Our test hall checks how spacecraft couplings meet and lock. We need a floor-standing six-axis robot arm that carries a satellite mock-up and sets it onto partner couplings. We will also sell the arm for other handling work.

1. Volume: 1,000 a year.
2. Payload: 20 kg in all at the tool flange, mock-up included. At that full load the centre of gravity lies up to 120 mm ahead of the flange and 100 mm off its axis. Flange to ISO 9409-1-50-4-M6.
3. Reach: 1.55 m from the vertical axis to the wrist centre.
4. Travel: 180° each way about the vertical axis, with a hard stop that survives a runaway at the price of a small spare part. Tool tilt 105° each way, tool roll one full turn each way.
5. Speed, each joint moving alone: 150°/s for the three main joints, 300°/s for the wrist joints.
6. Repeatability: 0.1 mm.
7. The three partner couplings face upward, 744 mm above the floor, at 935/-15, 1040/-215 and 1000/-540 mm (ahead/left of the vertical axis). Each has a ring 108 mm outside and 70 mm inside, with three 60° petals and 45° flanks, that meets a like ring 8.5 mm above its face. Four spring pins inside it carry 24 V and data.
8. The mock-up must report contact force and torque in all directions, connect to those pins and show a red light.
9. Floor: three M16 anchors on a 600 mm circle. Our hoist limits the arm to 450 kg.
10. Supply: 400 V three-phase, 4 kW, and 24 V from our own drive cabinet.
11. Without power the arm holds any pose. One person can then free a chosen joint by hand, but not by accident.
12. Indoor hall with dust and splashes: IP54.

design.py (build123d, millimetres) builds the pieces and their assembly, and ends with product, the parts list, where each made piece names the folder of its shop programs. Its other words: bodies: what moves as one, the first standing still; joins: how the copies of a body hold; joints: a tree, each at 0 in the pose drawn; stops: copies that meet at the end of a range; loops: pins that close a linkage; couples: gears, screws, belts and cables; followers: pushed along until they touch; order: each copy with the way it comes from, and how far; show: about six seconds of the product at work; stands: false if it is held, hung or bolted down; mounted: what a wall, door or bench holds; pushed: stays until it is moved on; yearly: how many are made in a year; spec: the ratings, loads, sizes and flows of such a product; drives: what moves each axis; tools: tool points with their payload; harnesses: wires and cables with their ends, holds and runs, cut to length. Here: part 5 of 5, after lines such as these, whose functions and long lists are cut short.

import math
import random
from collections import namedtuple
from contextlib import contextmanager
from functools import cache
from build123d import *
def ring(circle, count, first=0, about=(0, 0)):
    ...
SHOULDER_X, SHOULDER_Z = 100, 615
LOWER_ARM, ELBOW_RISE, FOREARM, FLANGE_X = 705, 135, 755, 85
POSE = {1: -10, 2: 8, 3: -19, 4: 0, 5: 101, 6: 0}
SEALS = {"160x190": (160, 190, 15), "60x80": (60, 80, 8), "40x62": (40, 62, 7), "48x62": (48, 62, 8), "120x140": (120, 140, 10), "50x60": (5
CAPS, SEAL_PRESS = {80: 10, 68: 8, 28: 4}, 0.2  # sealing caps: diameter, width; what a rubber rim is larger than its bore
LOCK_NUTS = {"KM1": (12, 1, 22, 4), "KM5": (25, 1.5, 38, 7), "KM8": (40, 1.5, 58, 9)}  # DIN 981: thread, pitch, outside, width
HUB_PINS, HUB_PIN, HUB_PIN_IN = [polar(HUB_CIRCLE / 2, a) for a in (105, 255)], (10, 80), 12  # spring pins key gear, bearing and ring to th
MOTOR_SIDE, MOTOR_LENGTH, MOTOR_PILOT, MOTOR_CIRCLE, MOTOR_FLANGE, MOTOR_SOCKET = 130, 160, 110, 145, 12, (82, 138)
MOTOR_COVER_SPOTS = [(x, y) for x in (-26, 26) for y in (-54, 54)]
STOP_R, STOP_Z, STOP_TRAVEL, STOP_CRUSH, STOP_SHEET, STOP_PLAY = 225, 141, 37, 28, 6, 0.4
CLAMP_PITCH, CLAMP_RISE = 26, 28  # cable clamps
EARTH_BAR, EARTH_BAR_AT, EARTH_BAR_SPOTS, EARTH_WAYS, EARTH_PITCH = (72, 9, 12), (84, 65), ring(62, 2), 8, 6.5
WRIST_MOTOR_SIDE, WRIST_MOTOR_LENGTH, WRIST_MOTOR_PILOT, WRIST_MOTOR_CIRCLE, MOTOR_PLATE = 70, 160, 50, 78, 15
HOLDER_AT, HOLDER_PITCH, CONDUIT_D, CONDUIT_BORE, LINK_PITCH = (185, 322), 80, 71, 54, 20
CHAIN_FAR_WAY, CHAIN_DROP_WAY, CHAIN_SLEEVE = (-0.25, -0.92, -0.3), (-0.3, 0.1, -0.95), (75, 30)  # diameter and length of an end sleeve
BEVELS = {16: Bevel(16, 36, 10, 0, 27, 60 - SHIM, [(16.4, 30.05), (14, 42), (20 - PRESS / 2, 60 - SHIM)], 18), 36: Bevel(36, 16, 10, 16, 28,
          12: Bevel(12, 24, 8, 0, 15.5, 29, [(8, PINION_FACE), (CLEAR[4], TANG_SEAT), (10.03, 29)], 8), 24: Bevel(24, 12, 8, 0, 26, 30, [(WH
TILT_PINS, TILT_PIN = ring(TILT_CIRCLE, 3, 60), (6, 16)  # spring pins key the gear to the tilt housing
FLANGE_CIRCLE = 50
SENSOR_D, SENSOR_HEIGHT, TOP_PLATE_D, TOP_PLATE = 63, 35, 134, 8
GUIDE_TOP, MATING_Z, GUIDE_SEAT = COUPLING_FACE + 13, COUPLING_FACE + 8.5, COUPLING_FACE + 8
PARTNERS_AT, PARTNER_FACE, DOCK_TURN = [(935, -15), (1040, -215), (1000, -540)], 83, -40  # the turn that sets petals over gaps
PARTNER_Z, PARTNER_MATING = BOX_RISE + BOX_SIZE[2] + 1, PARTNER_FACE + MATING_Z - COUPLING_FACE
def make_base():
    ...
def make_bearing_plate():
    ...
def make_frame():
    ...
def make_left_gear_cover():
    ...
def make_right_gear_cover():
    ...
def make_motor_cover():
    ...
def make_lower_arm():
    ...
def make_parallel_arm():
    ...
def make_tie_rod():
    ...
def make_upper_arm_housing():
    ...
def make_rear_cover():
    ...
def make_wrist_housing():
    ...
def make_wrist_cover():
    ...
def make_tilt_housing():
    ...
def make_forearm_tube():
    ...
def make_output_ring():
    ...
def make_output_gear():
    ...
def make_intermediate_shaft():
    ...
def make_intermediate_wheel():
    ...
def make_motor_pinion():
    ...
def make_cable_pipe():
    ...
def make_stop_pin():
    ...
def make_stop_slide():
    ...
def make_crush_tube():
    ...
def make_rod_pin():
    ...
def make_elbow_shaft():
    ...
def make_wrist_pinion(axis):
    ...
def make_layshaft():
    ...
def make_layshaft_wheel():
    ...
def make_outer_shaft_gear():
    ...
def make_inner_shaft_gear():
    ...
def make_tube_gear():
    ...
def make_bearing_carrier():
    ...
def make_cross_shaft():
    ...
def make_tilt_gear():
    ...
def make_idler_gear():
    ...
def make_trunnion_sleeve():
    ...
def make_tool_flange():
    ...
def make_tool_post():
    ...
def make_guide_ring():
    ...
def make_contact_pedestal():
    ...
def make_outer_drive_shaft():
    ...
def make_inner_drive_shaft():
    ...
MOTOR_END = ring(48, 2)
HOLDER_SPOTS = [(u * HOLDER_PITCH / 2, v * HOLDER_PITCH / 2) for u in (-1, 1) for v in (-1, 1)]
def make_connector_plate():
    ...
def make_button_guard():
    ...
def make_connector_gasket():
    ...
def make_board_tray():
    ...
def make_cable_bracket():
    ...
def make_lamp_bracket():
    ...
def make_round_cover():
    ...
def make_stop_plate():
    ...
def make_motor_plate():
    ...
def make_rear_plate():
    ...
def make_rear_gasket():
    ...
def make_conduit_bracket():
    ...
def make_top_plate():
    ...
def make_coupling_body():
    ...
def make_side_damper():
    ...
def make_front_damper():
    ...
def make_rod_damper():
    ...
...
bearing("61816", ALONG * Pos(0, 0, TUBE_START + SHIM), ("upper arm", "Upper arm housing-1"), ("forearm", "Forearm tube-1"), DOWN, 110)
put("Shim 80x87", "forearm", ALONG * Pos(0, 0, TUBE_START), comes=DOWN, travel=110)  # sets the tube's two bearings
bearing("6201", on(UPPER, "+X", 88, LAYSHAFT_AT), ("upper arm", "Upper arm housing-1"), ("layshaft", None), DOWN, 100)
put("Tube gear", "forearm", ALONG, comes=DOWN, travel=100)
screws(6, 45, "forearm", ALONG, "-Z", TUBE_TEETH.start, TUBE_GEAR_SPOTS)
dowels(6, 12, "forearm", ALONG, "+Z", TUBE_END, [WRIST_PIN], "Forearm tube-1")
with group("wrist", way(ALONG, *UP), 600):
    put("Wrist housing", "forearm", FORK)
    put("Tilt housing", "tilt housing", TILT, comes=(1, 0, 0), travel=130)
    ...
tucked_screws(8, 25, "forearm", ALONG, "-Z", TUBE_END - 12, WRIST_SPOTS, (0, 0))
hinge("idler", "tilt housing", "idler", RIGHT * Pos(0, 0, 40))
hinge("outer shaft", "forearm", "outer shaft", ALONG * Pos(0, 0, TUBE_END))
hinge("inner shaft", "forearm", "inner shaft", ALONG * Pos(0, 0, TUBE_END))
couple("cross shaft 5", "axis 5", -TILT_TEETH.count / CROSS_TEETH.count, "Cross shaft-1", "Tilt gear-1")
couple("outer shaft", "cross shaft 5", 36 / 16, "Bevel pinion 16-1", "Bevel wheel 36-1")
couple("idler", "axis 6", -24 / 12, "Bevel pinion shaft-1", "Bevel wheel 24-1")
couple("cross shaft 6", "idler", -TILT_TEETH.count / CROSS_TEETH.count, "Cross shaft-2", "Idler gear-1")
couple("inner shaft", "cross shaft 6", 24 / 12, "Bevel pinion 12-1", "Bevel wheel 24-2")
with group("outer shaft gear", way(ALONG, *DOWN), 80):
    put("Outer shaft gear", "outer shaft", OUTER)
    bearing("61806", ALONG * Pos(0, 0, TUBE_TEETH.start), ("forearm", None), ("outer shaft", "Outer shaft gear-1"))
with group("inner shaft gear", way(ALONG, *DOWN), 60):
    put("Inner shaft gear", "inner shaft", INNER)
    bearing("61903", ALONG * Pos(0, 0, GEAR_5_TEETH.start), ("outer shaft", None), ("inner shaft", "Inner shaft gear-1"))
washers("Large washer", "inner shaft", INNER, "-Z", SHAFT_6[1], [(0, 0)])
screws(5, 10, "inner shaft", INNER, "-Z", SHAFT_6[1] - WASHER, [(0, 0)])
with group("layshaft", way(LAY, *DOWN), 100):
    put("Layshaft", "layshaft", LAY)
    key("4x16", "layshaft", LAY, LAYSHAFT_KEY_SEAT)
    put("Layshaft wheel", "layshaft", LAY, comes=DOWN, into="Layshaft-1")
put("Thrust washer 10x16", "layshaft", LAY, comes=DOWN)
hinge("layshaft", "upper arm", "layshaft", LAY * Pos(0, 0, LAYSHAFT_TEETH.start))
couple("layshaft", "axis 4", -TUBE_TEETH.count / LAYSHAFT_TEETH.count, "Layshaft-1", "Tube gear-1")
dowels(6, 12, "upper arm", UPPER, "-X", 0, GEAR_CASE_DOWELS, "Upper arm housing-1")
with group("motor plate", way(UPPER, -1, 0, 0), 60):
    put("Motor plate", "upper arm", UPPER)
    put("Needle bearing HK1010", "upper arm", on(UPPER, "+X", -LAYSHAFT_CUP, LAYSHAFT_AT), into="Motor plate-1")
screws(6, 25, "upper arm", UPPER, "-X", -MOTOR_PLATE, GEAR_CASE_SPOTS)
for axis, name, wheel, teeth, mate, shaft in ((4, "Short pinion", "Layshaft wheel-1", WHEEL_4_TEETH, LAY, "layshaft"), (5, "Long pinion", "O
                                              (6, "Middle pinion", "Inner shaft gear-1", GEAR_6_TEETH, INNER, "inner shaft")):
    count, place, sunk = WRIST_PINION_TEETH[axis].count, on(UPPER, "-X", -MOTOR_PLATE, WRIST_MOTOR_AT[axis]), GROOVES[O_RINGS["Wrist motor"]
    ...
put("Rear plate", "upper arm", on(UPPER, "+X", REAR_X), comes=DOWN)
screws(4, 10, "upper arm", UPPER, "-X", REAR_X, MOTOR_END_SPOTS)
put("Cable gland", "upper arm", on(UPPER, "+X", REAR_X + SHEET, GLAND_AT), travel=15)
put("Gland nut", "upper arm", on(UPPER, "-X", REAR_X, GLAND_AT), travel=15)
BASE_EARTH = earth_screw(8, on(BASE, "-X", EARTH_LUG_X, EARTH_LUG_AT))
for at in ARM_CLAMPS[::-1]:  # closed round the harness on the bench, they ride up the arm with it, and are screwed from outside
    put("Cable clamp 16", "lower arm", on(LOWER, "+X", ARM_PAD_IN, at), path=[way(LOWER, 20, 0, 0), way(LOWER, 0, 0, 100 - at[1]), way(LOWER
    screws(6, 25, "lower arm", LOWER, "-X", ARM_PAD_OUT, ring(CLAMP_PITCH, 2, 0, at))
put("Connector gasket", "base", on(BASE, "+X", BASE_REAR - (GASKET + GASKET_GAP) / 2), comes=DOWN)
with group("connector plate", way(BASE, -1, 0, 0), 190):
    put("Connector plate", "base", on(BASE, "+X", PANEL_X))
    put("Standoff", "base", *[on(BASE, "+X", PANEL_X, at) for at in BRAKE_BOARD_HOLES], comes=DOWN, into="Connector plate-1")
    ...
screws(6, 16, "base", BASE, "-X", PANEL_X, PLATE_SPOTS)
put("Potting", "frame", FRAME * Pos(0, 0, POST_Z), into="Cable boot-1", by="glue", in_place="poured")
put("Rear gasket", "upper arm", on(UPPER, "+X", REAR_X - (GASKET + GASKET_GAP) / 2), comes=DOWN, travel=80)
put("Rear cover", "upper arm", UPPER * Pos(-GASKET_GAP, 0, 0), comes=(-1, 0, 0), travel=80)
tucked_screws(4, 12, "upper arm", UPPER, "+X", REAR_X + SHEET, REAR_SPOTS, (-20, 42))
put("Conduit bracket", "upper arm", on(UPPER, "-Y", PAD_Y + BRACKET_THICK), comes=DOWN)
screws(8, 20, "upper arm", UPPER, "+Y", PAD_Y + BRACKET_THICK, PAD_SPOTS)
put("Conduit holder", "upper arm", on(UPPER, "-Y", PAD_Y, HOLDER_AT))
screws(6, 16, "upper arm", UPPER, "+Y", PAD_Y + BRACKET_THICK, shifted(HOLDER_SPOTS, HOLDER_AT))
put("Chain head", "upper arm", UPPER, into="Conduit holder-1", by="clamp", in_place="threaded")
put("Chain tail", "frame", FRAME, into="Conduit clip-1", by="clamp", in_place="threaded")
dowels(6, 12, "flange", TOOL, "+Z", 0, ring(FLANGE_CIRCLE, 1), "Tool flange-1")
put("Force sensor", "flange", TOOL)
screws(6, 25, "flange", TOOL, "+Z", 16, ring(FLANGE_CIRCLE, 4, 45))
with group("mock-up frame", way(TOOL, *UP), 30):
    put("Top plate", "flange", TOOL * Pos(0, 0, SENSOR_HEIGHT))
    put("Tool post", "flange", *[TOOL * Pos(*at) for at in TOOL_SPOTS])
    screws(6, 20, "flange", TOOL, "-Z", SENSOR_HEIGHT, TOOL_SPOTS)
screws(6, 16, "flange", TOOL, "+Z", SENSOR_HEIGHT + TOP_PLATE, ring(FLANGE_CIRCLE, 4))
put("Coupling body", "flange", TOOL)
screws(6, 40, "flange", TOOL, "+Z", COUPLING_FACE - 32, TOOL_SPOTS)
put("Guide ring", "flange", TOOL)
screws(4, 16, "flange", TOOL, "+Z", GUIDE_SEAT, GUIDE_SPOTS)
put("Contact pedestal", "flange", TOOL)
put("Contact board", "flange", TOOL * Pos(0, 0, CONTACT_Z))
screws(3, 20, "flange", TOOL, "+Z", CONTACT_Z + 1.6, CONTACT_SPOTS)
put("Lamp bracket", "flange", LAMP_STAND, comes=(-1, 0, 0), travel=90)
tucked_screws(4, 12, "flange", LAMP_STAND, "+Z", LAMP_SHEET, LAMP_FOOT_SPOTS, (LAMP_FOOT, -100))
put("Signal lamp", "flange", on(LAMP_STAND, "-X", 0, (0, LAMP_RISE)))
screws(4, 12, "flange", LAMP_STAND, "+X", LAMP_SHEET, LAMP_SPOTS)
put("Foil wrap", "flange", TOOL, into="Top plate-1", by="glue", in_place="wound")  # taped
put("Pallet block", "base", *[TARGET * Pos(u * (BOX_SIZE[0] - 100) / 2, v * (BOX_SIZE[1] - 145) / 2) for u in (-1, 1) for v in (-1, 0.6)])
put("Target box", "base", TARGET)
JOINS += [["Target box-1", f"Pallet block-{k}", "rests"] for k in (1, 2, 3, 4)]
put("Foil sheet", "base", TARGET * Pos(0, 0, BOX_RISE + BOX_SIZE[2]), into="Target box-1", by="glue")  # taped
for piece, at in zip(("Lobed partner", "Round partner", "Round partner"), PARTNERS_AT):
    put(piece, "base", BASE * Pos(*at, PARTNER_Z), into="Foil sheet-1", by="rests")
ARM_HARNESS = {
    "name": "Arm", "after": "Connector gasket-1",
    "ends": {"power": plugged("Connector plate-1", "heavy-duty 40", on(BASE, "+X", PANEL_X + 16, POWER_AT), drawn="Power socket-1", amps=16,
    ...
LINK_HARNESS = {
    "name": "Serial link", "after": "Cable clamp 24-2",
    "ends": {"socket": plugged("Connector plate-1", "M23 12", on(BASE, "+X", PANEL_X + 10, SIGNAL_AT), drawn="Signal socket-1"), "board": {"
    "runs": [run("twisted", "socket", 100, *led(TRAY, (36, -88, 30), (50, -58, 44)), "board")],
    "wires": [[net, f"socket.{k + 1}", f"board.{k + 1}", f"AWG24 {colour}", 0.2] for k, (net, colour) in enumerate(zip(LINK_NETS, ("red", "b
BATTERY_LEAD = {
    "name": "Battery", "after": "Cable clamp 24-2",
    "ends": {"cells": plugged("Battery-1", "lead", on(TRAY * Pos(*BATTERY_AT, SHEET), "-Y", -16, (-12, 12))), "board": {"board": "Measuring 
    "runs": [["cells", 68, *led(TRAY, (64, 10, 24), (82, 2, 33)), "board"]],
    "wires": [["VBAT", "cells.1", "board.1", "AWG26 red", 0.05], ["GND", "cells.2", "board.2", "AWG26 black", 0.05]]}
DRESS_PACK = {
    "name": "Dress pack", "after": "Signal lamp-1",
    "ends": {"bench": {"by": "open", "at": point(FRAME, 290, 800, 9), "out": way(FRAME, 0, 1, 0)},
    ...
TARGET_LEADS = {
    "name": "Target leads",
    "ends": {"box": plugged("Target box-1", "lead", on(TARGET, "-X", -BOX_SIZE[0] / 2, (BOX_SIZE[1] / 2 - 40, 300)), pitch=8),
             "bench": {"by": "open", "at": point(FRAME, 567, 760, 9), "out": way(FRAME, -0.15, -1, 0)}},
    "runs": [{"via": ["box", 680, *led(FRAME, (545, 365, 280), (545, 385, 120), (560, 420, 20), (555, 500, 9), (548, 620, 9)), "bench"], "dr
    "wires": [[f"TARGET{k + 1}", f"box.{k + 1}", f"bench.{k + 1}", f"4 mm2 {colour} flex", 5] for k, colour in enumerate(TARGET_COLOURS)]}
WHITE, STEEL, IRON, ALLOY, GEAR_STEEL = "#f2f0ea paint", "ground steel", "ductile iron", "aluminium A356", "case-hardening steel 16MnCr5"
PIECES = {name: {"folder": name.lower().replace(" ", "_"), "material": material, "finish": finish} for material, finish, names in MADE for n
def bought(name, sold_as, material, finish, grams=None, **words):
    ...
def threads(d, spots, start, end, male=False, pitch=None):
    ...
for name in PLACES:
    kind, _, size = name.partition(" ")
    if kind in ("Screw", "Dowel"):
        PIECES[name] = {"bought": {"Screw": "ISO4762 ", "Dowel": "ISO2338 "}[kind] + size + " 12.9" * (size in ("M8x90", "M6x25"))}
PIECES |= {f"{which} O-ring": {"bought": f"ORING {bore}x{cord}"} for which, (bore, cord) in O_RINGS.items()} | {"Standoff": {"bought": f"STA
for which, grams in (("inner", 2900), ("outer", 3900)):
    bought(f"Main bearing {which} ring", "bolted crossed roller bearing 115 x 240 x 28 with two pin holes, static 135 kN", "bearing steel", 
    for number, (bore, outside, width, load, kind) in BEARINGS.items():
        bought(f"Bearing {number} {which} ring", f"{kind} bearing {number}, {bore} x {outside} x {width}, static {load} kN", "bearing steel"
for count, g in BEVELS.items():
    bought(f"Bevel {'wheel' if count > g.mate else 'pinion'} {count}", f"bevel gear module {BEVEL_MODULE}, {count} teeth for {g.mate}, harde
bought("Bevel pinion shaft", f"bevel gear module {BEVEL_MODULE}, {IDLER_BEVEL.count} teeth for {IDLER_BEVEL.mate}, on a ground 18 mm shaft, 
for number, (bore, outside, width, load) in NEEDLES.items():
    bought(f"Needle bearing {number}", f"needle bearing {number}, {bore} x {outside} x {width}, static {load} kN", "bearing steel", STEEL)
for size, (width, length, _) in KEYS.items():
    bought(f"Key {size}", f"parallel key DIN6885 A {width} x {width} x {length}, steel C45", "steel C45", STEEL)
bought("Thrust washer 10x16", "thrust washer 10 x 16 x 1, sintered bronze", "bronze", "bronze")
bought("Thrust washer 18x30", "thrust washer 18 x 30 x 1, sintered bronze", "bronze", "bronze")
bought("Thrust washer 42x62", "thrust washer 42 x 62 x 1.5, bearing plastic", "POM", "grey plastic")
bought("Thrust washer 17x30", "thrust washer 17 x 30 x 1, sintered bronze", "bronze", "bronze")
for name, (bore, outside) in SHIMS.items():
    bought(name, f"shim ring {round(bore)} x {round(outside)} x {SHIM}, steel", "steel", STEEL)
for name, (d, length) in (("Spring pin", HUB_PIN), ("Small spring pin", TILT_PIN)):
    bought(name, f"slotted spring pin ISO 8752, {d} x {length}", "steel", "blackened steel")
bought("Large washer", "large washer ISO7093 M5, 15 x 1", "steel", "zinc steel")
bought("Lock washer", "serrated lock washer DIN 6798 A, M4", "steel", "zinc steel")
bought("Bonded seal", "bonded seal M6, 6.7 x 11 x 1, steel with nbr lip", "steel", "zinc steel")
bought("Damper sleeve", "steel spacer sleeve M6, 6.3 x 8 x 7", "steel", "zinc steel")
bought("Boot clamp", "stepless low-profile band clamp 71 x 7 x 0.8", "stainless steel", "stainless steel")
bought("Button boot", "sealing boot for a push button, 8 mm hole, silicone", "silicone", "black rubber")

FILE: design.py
for size, (d, outside, width) in SEALS.items():
    bought(f"Shaft seal {size}", f"rotary shaft seal {d} x {outside} x {width}, type A, nbr", "rubber", "black rubber")
for d, width in CAPS.items():
    bought(f"Sealing cap {d}", f"sealing cap VK {d} x {width}, nbr on steel", "rubber", "#38383a rubber")
for size, (d, pitch, _, width) in LOCK_NUTS.items():
    bought(f"Lock nut {size}", f"bearing lock nut {size}, M{d}x{pitch}, self-locking", "steel", STEEL, threads=threads(d, [(0, 0)], width, 0, pitch=pitch))
bought("Oil plug", "taper screw plug DIN906 M10x1, magnetic, hexagon socket 5", "steel", "blackened steel", threads=threads(10, [(0, 0)], 0, -8, True))
bought("Drain plug", "drain plug M10x1 of porous sintered bronze, hexagon socket 5", "bronze", "bronze", threads=threads(10, [(0, 0)], 0, -8, True))
bought("Breather", "breather plug M10x1 with relief valve 0.2 bar, hexagon 14", "brass", "brass", threads=threads(10, [(0, 0)], 0, -8, True))
bought("Grease plug", "screw plug DIN908 M10x1 with sealing collar, hexagon socket 5", "steel", "blackened steel", threads=threads(10, [(0, 0)], 0, -8, True))
for kind, sold_as, grams, tapped in (
        ("Main", "AC servo motor 130 mm, 400 V, 2.8 kW, 9 N m, 4000 rpm, with oil seal, resolver, PTC and 24 V spring brake 20 N m", (2300, 4300, 2400, 1500, 200, 15), threads(4, MOTOR_COVER_SPOTS, MOTOR_LENGTH, MOTOR_LENGTH - 11)),
        *[(kind, f"AC servo motor 70 mm, 400 V, 0.6 kW, 1.9 N m, 5000 rpm, with oil seal, resolver, PTC and 24 V spring brake {brake} N m", (500, 1100, 550, 400, 80, 8),
           threads(4, MOTOR_END, WRIST_MOTOR_LENGTH, WRIST_MOTOR_LENGTH - 9)) for kind, brake in (("Wrist", 3.2), ("Flange", 1.3))]):
    for (part, material, finish), mass in zip((("case", "aluminium", WHITE), ("stator", "steel", "copper"), ("rotor", "steel", STEEL), ("brake", "steel", "blackened steel"), ("resolver", "steel", "zinc steel"),
                                               ("seal", "rubber", "black rubber")), grams):
        bought(f"{kind} motor {part}", sold_as, material, finish, mass, **({"threads": tapped} if part == "case" else {}))
for d in (16, 24):
    bought(f"Cable clamp {d}", f"hinged cable clamp {d} mm with M6 inserts", "PA6", "black plastic", 40, threads=threads(6, ring(CLAMP_PITCH, 2), 0, 14))
bought("Conduit holder", f"flanged conduit clamp {CONDUIT_D} mm with M6 inserts", "PA6", "black plastic", 110, threads=threads(6, HOLDER_SPOTS, 0, 12))
bought("Conduit clip", f"hinged pipe clip {CHAIN_SLEEVE[0]} mm on a hexagon pillar M8", "steel", "blackened steel", 150, threads=threads(8, [(0, 0)], 0, -35, True))
bought("Chain head", f"three-axis cable chain {CONDUIT_D} mm, with two end sleeves", "PA6", "#2a2a2c plastic", 600)
bought("Chain tail", f"three-axis cable chain {CONDUIT_D} mm, with an end sleeve and an open link", "PA6", "#2a2a2c plastic", 430)
bought("Cable gland", "barrier cable gland M25x1.5 with sealing ring and resin that seals round each core", "brass", "nickel", 60, threads=threads(25, [(0, 0)], 0, -9, True, 1.5))
bought("Gland nut", "hex lock nut M25x1.5, 30 across flats", "brass", "nickel", 8, threads=threads(25, [(0, 0)], 3.5, 0, pitch=1.5))
bought("Power socket", "heavy-duty bulkhead connector 16 B, 40 crimp contacts and two leading PE terminals, 500 V 16 A", "aluminium", "grey paint", 220)
bought("Earth bar", f"earth terminal bar, {EARTH_WAYS} screw ways to 6 mm2, with M4 fixing threads", "brass", "brass", threads=threads(4, EARTH_BAR_SPOTS, 0, 7))
bought("Potting", "soft polyurethane potting compound for cables", "rubber", "black rubber")
bought("Signal socket", "M23 flange connector, 12 contacts", "brass", "nickel", 45)
bought("Battery", "resolver backup battery 7.2 V 2.6 Ah, primary cells with protection, in holder", "PP", "blue plastic", 60)
bought("Force sensor", "six-axis force and torque sensor 63 mm, 24 V, RS-485", "steel", "black paint", 450, threads=threads(6, ring(FLANGE_CIRCLE, 4), SENSOR_HEIGHT, SENSOR_HEIGHT - 10))
bought("Foil wrap", "gold insulation foil blanket", "fabric", "gold")
bought("Signal lamp", "red LED signal lamp 24 V 0.5 W, with solder tags and M4 inserts", "PC", "#ff1c28 plastic", 30, threads=threads(4, ring(20, 2, 90), 0, 8))
bought("Foil sheet", "gold insulation foil sheet", "fabric", "gold", prop=True)
bought("Target box", "target box of the test bench", "plywood", "#e6e6ee paint", 18000, prop=True)
bought("Pallet block", "pallet block", "pine", "pine", 400, prop=True)
bought("Lobed partner", "active spacecraft coupling, three lobes", "aluminium", "#c9b670 paint", 1500, prop=True)
bought("Round partner", "active spacecraft coupling, round", "aluminium", "aluminium", 1400, prop=True)

def over(at, gap):
    """The joint values that hold the mock-up plumb over a partner coupling."""
    out, up = math.hypot(*at) - SHOULDER_X, PARTNER_Z + PARTNER_MATING + gap + MATING_Z + FLANGE_X - SHOULDER_Z
    span, forearm = math.hypot(out, up), math.hypot(FOREARM, ELBOW_RISE)
    lean = math.atan2(out, up) - math.acos((LOWER_ARM ** 2 + span ** 2 - forearm ** 2) / (2 * LOWER_ARM * span))
    dip = math.atan2(LOWER_ARM * math.cos(lean) - up, out - LOWER_ARM * math.sin(lean)) + math.atan2(ELBOW_RISE, FOREARM)
    angles = {1: math.atan2(at[1], at[0]), 2: lean, 3: dip - lean, 4: 0, 5: math.pi / 2 - dip, 6: math.atan2(at[1], at[0]) + math.radians(DOCK_TURN)}
    return {f"axis {axis}": round(math.degrees(angle) - POSE[axis], 3) for axis, angle in angles.items()}


def copies(name, piece):
    return [place * piece for place in PLACES[name]]


if __name__ == "__main__":
    assembly = Compound(children=[
        *copies("Base", make_base()),  # Base
        *copies("Stop buffer", make_stop_buffer()),  # Stop buffer
        *copies("Stop pin", make_stop_pin()),  # Stop pin
        *copies("Stop slide", make_stop_slide()),  # Stop slide
        *copies("Crush tube", make_crush_tube()),  # Crush tube
        *copies("Drain plug", make_plug(False)),  # Drain plug
        *copies("Stop plate", make_stop_plate()),  # Stop plate
        *copies("Screw M6x16", make_screw(6, 16)),  # Screw M6x16
        *copies("Bearing plate", make_bearing_plate()),  # Bearing plate
        *copies("Oil plug", make_plug(False)),  # Oil plug
        *copies("Shaft seal 160x190", make_shaft_seal("160x190")),  # Shaft seal 160x190
        *copies("Output ring", make_output_ring()),  # Output ring
        *copies("Main bearing outer ring", make_main_bearing_ring("outer")),  # Main bearing outer ring
        *copies("Main bearing inner ring", make_main_bearing_ring("inner")),  # Main bearing inner ring
        *copies("Screw M8x30", make_screw(8, 30)),  # Screw M8x30
        *copies("Bearing 32004 outer ring", make_bearing_ring("32004", "outer")),  # Bearing 32004 outer ring
        *copies("Bearing 32004 inner ring", make_bearing_ring("32004", "inner")),  # Bearing 32004 inner ring
        *copies("Output gear", make_output_gear()),  # Output gear
        *copies("Spring pin", make_spring_pin(*HUB_PIN)),  # Spring pin
        *copies("Small spring pin", make_spring_pin(*TILT_PIN)),  # Small spring pin
        *copies("Screw M8x90", make_screw(8, 90)),  # Screw M8x90
        *copies("Shaft seal 60x80", make_shaft_seal("60x80")),  # Shaft seal 60x80
        *copies("Intermediate shaft", make_intermediate_shaft()),  # Intermediate shaft
        *copies("Key 6x20", make_key("6x20")),  # Key 6x20
        *copies("Intermediate wheel", make_intermediate_wheel()),  # Intermediate wheel
        *copies("Shim 30x42", make_washer("Shim 30x42")),  # Shim 30x42
        *copies("Dowel 8x16", make_dowel(8, 16)),  # Dowel 8x16
        *copies("Frame", make_frame()),  # Frame
        *copies("Cable pipe", make_cable_pipe()),  # Cable pipe
        *copies("Breather", make_breather()),  # Breather
        *copies("Cable boot", make_cable_boot()),  # Cable boot
        *copies("Boot clamp", make_washer("Boot clamp")),  # Boot clamp
        *copies("Motor O-ring", make_o_ring("Motor")),  # Motor O-ring
        *copies("Main motor case", make_motor_case("Main")),  # Main motor case
        *copies("Main motor stator", make_motor_stator("Main")),  # Main motor stator
        *copies("Main motor brake", make_motor_brake("Main")),  # Main motor brake
        *copies("Main motor resolver", make_motor_resolver("Main")),  # Main motor resolver
        *copies("Main motor seal", make_shaft_seal("Main")),  # Main motor seal
        *copies("Main motor rotor", make_motor_rotor("Main")),  # Main motor rotor
        *copies("Motor pinion", make_motor_pinion()),  # Motor pinion
        *copies("Screw M8x25", make_screw(8, 25)),  # Screw M8x25
        *copies("Motor cover", make_motor_cover()),  # Motor cover
        *copies("Screw M4x30", make_screw(4, 30)),  # Screw M4x30
        *copies("Cable bracket", make_cable_bracket()),  # Cable bracket
        *copies("Cable clamp 24", make_cable_clamp(24)),  # Cable clamp 24
        *copies("Screw M6x12", make_screw(6, 12)),  # Screw M6x12
        *copies("Lower arm", make_lower_arm()),  # Lower arm
        *copies("Parallel arm", make_parallel_arm()),  # Parallel arm
        *copies("Bearing 61832 outer ring", make_bearing_ring("61832", "outer")),  # Bearing 61832 outer ring
        *copies("Bearing 61832 inner ring", make_bearing_ring("61832", "inner")),  # Bearing 61832 inner ring
        *copies("Rod pin", make_rod_pin()),  # Rod pin
        *copies("Screw M8x20", make_screw(8, 20)),  # Screw M8x20
        *copies("Front damper", make_front_damper()),  # Front damper
        *copies("Damper sleeve", make_washer("Damper sleeve")),  # Damper sleeve
        *copies("Side damper", make_side_damper()),  # Side damper
        *copies("Sealing cap 80", make_sealing_cap(80)),  # Sealing cap 80
        *copies("Left gear cover", make_left_gear_cover()),  # Left gear cover
        *copies("Screw M8x35", make_screw(8, 35)),  # Screw M8x35
        *copies("Conduit clip", make_conduit_clip()),  # Conduit clip
        *copies("Cover O-ring", make_o_ring("Cover")),  # Cover O-ring
        *copies("Round cover", make_round_cover()),  # Round cover
        *copies("Bonded seal", make_washer("Bonded seal")),  # Bonded seal
        *copies("Right gear cover", make_right_gear_cover()),  # Right gear cover
        *copies("Upper arm housing", make_upper_arm_housing()),  # Upper arm housing
        *copies("Elbow shaft", make_elbow_shaft()),  # Elbow shaft
        *copies("Shaft seal 48x62", make_shaft_seal("48x62")),  # Shaft seal 48x62
        *copies("Bearing 32008 outer ring", make_bearing_ring("32008", "outer")),  # Bearing 32008 outer ring
        *copies("Bearing 32008 inner ring", make_bearing_ring("32008", "inner")),  # Bearing 32008 inner ring
        *copies("Lock nut KM8", make_lock_nut("KM8")),  # Lock nut KM8
        *copies("Sealing cap 68", make_sealing_cap(68)),  # Sealing cap 68
        *copies("Shaft seal 40x62", make_shaft_seal("40x62")),  # Shaft seal 40x62
        *copies("Thrust washer 42x62", make_washer("Thrust washer 42x62")),  # Thrust washer 42x62
        *copies("Tie rod", make_tie_rod()),  # Tie rod
        *copies("Bearing BS2-2205 outer ring", make_bearing_ring("BS2-2205", "outer")),  # Bearing BS2-2205 outer ring
        *copies("Bearing BS2-2205 inner ring", make_bearing_ring("BS2-2205", "inner")),  # Bearing BS2-2205 inner ring
        *copies("Rod damper", make_rod_damper()),  # Rod damper
        *copies("Lock nut KM5", make_lock_nut("KM5")),  # Lock nut KM5
        *copies("Bearing 61821 outer ring", make_bearing_ring("61821", "outer")),  # Bearing 61821 outer ring
        *copies("Bearing 61821 inner ring", make_bearing_ring("61821", "inner")),  # Bearing 61821 inner ring
        *copies("Shaft seal 120x140", make_shaft_seal("120x140")),  # Shaft seal 120x140
        *copies("Forearm tube", make_forearm_tube()),  # Forearm tube
        *copies("Bearing 61816 outer ring", make_bearing_ring("61816", "outer")),  # Bearing 61816 outer ring
        *copies("Bearing 61816 inner ring", make_bearing_ring("61816", "inner")),  # Bearing 61816 inner ring
        *copies("Shim 80x87", make_washer("Shim 80x87")),  # Shim 80x87
        *copies("Bearing 6001 outer ring", make_bearing_ring("6001", "outer")),  # Bearing 6001 outer ring
        *copies("Bearing 6001 inner ring", make_bearing_ring("6001", "inner")),  # Bearing 6001 inner ring
        *copies("Tube gear", make_tube_gear()),  # Tube gear
        *copies("Screw M6x45", make_screw(6, 45)),  # Screw M6x45
        *copies("Dowel 6x12", make_dowel(6, 12)),  # Dowel 6x12
        *copies("Wrist housing", make_wrist_housing()),  # Wrist housing
        *copies("Tilt housing", make_tilt_housing()),  # Tilt housing
        *copies("Tool flange", make_tool_flange()),  # Tool flange
        *copies("Shaft seal 40x55", make_shaft_seal("40x55")),  # Shaft seal 40x55
        *copies("Bearing 7006 outer ring", make_bearing_ring("7006", "outer")),  # Bearing 7006 outer ring
        *copies("Bearing 7006 inner ring", make_bearing_ring("7006", "inner")),  # Bearing 7006 inner ring
        *copies("Bevel wheel 24", make_bevel_gear(BEVELS[24])),  # Bevel wheel 24
        *copies("Lock nut KM1", make_lock_nut("KM1")),  # Lock nut KM1
        *copies("Sealing cap 28", make_sealing_cap(28)),  # Sealing cap 28
        *copies("Shaft seal 50x60", make_shaft_seal("50x60")),  # Shaft seal 50x60
        *copies("Bearing 61810 outer ring", make_bearing_ring("61810", "outer")),  # Bearing 61810 outer ring
        *copies("Bearing 61810 inner ring", make_bearing_ring("61810", "inner")),  # Bearing 61810 inner ring
        *copies("Tilt gear", make_tilt_gear()),  # Tilt gear
        *copies("Screw M6x25", make_screw(6, 25)),  # Screw M6x25
        *copies("Shim 50x56", make_washer("Shim 50x56")),  # Shim 50x56
        *copies("Bevel pinion shaft", make_bevel_pinion_shaft()),  # Bevel pinion shaft
        *copies("Thrust washer 18x30", make_washer("Thrust washer 18x30")),  # Thrust washer 18x30
        *copies("Trunnion sleeve", make_trunnion_sleeve()),  # Trunnion sleeve
        *copies("Needle bearing K18x24x12", make_needle_bearing("K18x24x12")),  # Needle bearing K18x24x12
        *copies("Key 4x8", make_key("4x8")),  # Key 4x8
        *copies("Idler gear", make_idler_gear()),  # Idler gear
        *copies("Screw M4x16", make_screw(4, 16)),  # Screw M4x16
        *copies("Needle bearing HK1712", make_needle_bearing("HK1712")),  # Needle bearing HK1712
        *copies("Thrust washer 17x30", make_washer("Thrust washer 17x30")),  # Thrust washer 17x30
        *copies("Bevel wheel 36", make_bevel_gear(BEVELS[36])),  # Bevel wheel 36
        *copies("Cross shaft", make_cross_shaft()),  # Cross shaft
        *copies("Bearing carrier", make_bearing_carrier()),  # Bearing carrier
        *copies("Wrist O-ring", make_o_ring("Wrist")),  # Wrist O-ring
        *copies("Bearing 6004 outer ring", make_bearing_ring("6004", "outer")),  # Bearing 6004 outer ring
        *copies("Bearing 6004 inner ring", make_bearing_ring("6004", "inner")),  # Bearing 6004 inner ring
        *copies("Outer drive shaft", make_outer_drive_shaft()),  # Outer drive shaft
        *copies("Needle bearing HK1010", make_needle_bearing("HK1010")),  # Needle bearing HK1010
        *copies("Shim 20x28", make_washer("Shim 20x28")),  # Shim 20x28
        *copies("Bevel pinion 16", make_bevel_gear(BEVELS[16])),  # Bevel pinion 16
        *copies("Inner drive shaft", make_inner_drive_shaft()),  # Inner drive shaft
        *copies("Thrust washer 10x16", make_washer("Thrust washer 10x16")),  # Thrust washer 10x16
        *copies("Bevel pinion 12", make_bevel_gear(BEVELS[12])),  # Bevel pinion 12
        *copies("Screw M4x12", make_screw(4, 12)),  # Screw M4x12
        *copies("Shim 22x28", make_washer("Shim 22x28")),  # Shim 22x28
        *copies("Dowel 4x10", make_dowel(4, 10)),  # Dowel 4x10
        *copies("Wrist cover", make_wrist_cover()),  # Wrist cover
        *copies("Grease plug", make_plug(True)),  # Grease plug
        *copies("Bearing 61806 outer ring", make_bearing_ring("61806", "outer")),  # Bearing 61806 outer ring
        *copies("Bearing 61806 inner ring", make_bearing_ring("61806", "inner")),  # Bearing 61806 inner ring
        *copies("Outer shaft gear", make_outer_shaft_gear()),  # Outer shaft gear
        *copies("Bearing 61903 outer ring", make_bearing_ring("61903", "outer")),  # Bearing 61903 outer ring
        *copies("Bearing 61903 inner ring", make_bearing_ring("61903", "inner")),  # Bearing 61903 inner ring
        *copies("Inner shaft gear", make_inner_shaft_gear()),  # Inner shaft gear
        *copies("Large washer", make_washer("Large washer")),  # Large washer
        *copies("Screw M5x10", make_screw(5, 10)),  # Screw M5x10
        *copies("Layshaft", make_layshaft()),  # Layshaft
        *copies("Key 4x16", make_key("4x16")),  # Key 4x16
        *copies("Layshaft wheel", make_layshaft_wheel()),  # Layshaft wheel
        *copies("Bearing 6201 outer ring", make_bearing_ring("6201", "outer")),  # Bearing 6201 outer ring
        *copies("Bearing 6201 inner ring", make_bearing_ring("6201", "inner")),  # Bearing 6201 inner ring
        *copies("Motor plate", make_motor_plate()),  # Motor plate
        *copies("Wrist motor O-ring", make_o_ring("Wrist motor")),  # Wrist motor O-ring
        *copies("Wrist motor case", make_motor_case("Wrist")),  # Wrist motor case
        *copies("Wrist motor stator", make_motor_stator("Wrist")),  # Wrist motor stator
        *copies("Wrist motor brake", make_motor_brake("Wrist")),  # Wrist motor brake
        *copies("Wrist motor resolver", make_motor_resolver("Wrist")),  # Wrist motor resolver
        *copies("Wrist motor seal", make_shaft_seal("Wrist")),  # Wrist motor seal
        *copies("Wrist motor rotor", make_motor_rotor("Wrist")),  # Wrist motor rotor
        *copies("Flange motor case", make_motor_case("Flange")),  # Flange motor case
        *copies("Flange motor stator", make_motor_stator("Flange")),  # Flange motor stator
        *copies("Flange motor brake", make_motor_brake("Flange")),  # Flange motor brake
        *copies("Flange motor resolver", make_motor_resolver("Flange")),  # Flange motor resolver
        *copies("Flange motor seal", make_shaft_seal("Flange")),  # Flange motor seal
        *copies("Flange motor rotor", make_motor_rotor("Flange")),  # Flange motor rotor
        *copies("Short pinion", make_wrist_pinion(4)),  # Short pinion
        *copies("Screw M5x20", make_screw(5, 20)),  # Screw M5x20
        *copies("Long pinion", make_wrist_pinion(5)),  # Long pinion
        *copies("Middle pinion", make_wrist_pinion(6)),  # Middle pinion
        *copies("Rear plate", make_rear_plate()),  # Rear plate
        *copies("Screw M4x10", make_screw(4, 10)),  # Screw M4x10
        *copies("Cable gland", make_gland()),  # Cable gland
        *copies("Gland nut", make_gland_nut()),  # Gland nut
        *copies("Lock washer", make_washer("Lock washer")),  # Lock washer
        *copies("Screw M4x8", make_screw(4, 8)),  # Screw M4x8
        *copies("Cable clamp 16", make_cable_clamp(16)),  # Cable clamp 16
        *copies("Connector gasket", make_connector_gasket()),  # Connector gasket
        *copies("Connector plate", make_connector_plate()),  # Connector plate
        *copies("Standoff", make_standoff()),  # Standoff
        *copies("Button boot", make_button_boot()),  # Button boot
        *copies("Button guard", make_button_guard()),  # Button guard
        *copies("Earth bar", make_earth_bar()),  # Earth bar
        *copies("Potting", make_potting()),  # Potting
        *copies("Screw M4x6", make_screw(4, 6)),  # Screw M4x6
        *copies("Power socket", make_power_socket()),  # Power socket
        *copies("Signal socket", make_signal_socket()),  # Signal socket
        *copies("Screw M3x8", make_screw(3, 8)),  # Screw M3x8
        *copies("Brake release board", make_brake_board()),  # Brake release board
        *copies("Board tray", make_board_tray()),  # Board tray
        *copies("Measuring board", make_measuring_board()),  # Measuring board
        *copies("Battery", make_battery()),  # Battery
        *copies("Screw M3x6", make_screw(3, 6)),  # Screw M3x6
        *copies("Rear gasket", make_rear_gasket()),  # Rear gasket
        *copies("Rear cover", make_rear_cover()),  # Rear cover
        *copies("Conduit bracket", make_conduit_bracket()),  # Conduit bracket
        *copies("Conduit holder", make_conduit_holder()),  # Conduit holder
        *copies("Chain head", make_chain_head()),  # Chain head
        *copies("Chain tail", make_chain_tail()),  # Chain tail
        *copies("Force sensor", make_force_sensor()),  # Force sensor
        *copies("Top plate", make_top_plate()),  # Top plate
        *copies("Tool post", make_tool_post()),  # Tool post
        *copies("Screw M6x20", make_screw(6, 20)),  # Screw M6x20
        *copies("Coupling body", make_coupling_body()),  # Coupling body
        *copies("Screw M6x40", make_screw(6, 40)),  # Screw M6x40
        *copies("Guide ring", make_guide_ring()),  # Guide ring
        *copies("Contact pedestal", make_contact_pedestal()),  # Contact pedestal
        *copies("Contact board", make_contact_board()),  # Contact board
        *copies("Screw M3x20", make_screw(3, 20)),  # Screw M3x20
        *copies("Lamp bracket", make_lamp_bracket()),  # Lamp bracket
        *copies("Signal lamp", make_signal_lamp()),  # Signal lamp
        *copies("Foil wrap", make_foil_wrap()),  # Foil wrap
        *copies("Pallet block", make_pallet_block()),  # Pallet block
        *copies("Target box", make_target_box()),  # Target box
        *copies("Foil sheet", make_foil_sheet()),  # Foil sheet
        *copies("Lobed partner", make_partner_coupling(True)),  # Lobed partner
        *copies("Round partner", make_partner_coupling(False)),  # Round partner
    ])

product = {
    "name": "Six-axis industrial robot arm with parallel linkage, 20 kg at 1.55 m, holding a satellite mock-up",
    "yearly": 1000,
    "pieces": PIECES, "bodies": BODIES, "joins": JOINS, "joints": JOINTS, "couples": COUPLES, "drives": DRIVES, "order": STEPS[0],
    "loops": [{"between": ["tie rod", "parallel arm"], "at": point(ROD, 0, 0, 0), "axis": way(ROD, 0, 1, 0)}],
    "followers": [{"joint": "stop pin", "between": ["Stop pin-1", "Bearing plate-1"], "pushed": True}],
    "stops": [{"joint": "stop pin", "at": s * STOP_TRAVEL, "between": [f"Stop buffer-{k}", "Base-1"]} for k, s in ((1, -1), (2, 1))],
    "harnesses": [ARM_HARNESS, LINK_HARNESS, BATTERY_LEAD, DRESS_PACK, TARGET_LEADS],
    "tools": [{"on": "Tool flange-1", "at": point(TOOL, 0, 0, 0), "payload_kg": 20}],
    "stands": False, "mounted": ["Base-1", *[f"Pallet block-{k}" for k in (1, 2, 3, 4)]],  # the base is bolted to the floor; the blocks only stand on it
    "show": [{"move": over(PARTNERS_AT[0], 40), "seconds": 1.2}, {"move": over(PARTNERS_AT[0], 0.02), "seconds": 0.6}, {"light": True, "seconds": 0.4}, {"move": over(PARTNERS_AT[0], 140), "seconds": 0.6},
             {"move": {"axis 1": -8, "axis 2": -4, "axis 3": 10, "axis 4": -40, "axis 5": -121, "axis 6": 40}, "seconds": 1.4},
             {"move": over(PARTNERS_AT[2], 140), "seconds": 1.4}, {"move": over(PARTNERS_AT[2], 0.02), "seconds": 0.8}],
    "spec": {"grams": 385000, "volts": 400, "watts": 4000, "ip": 54},
}
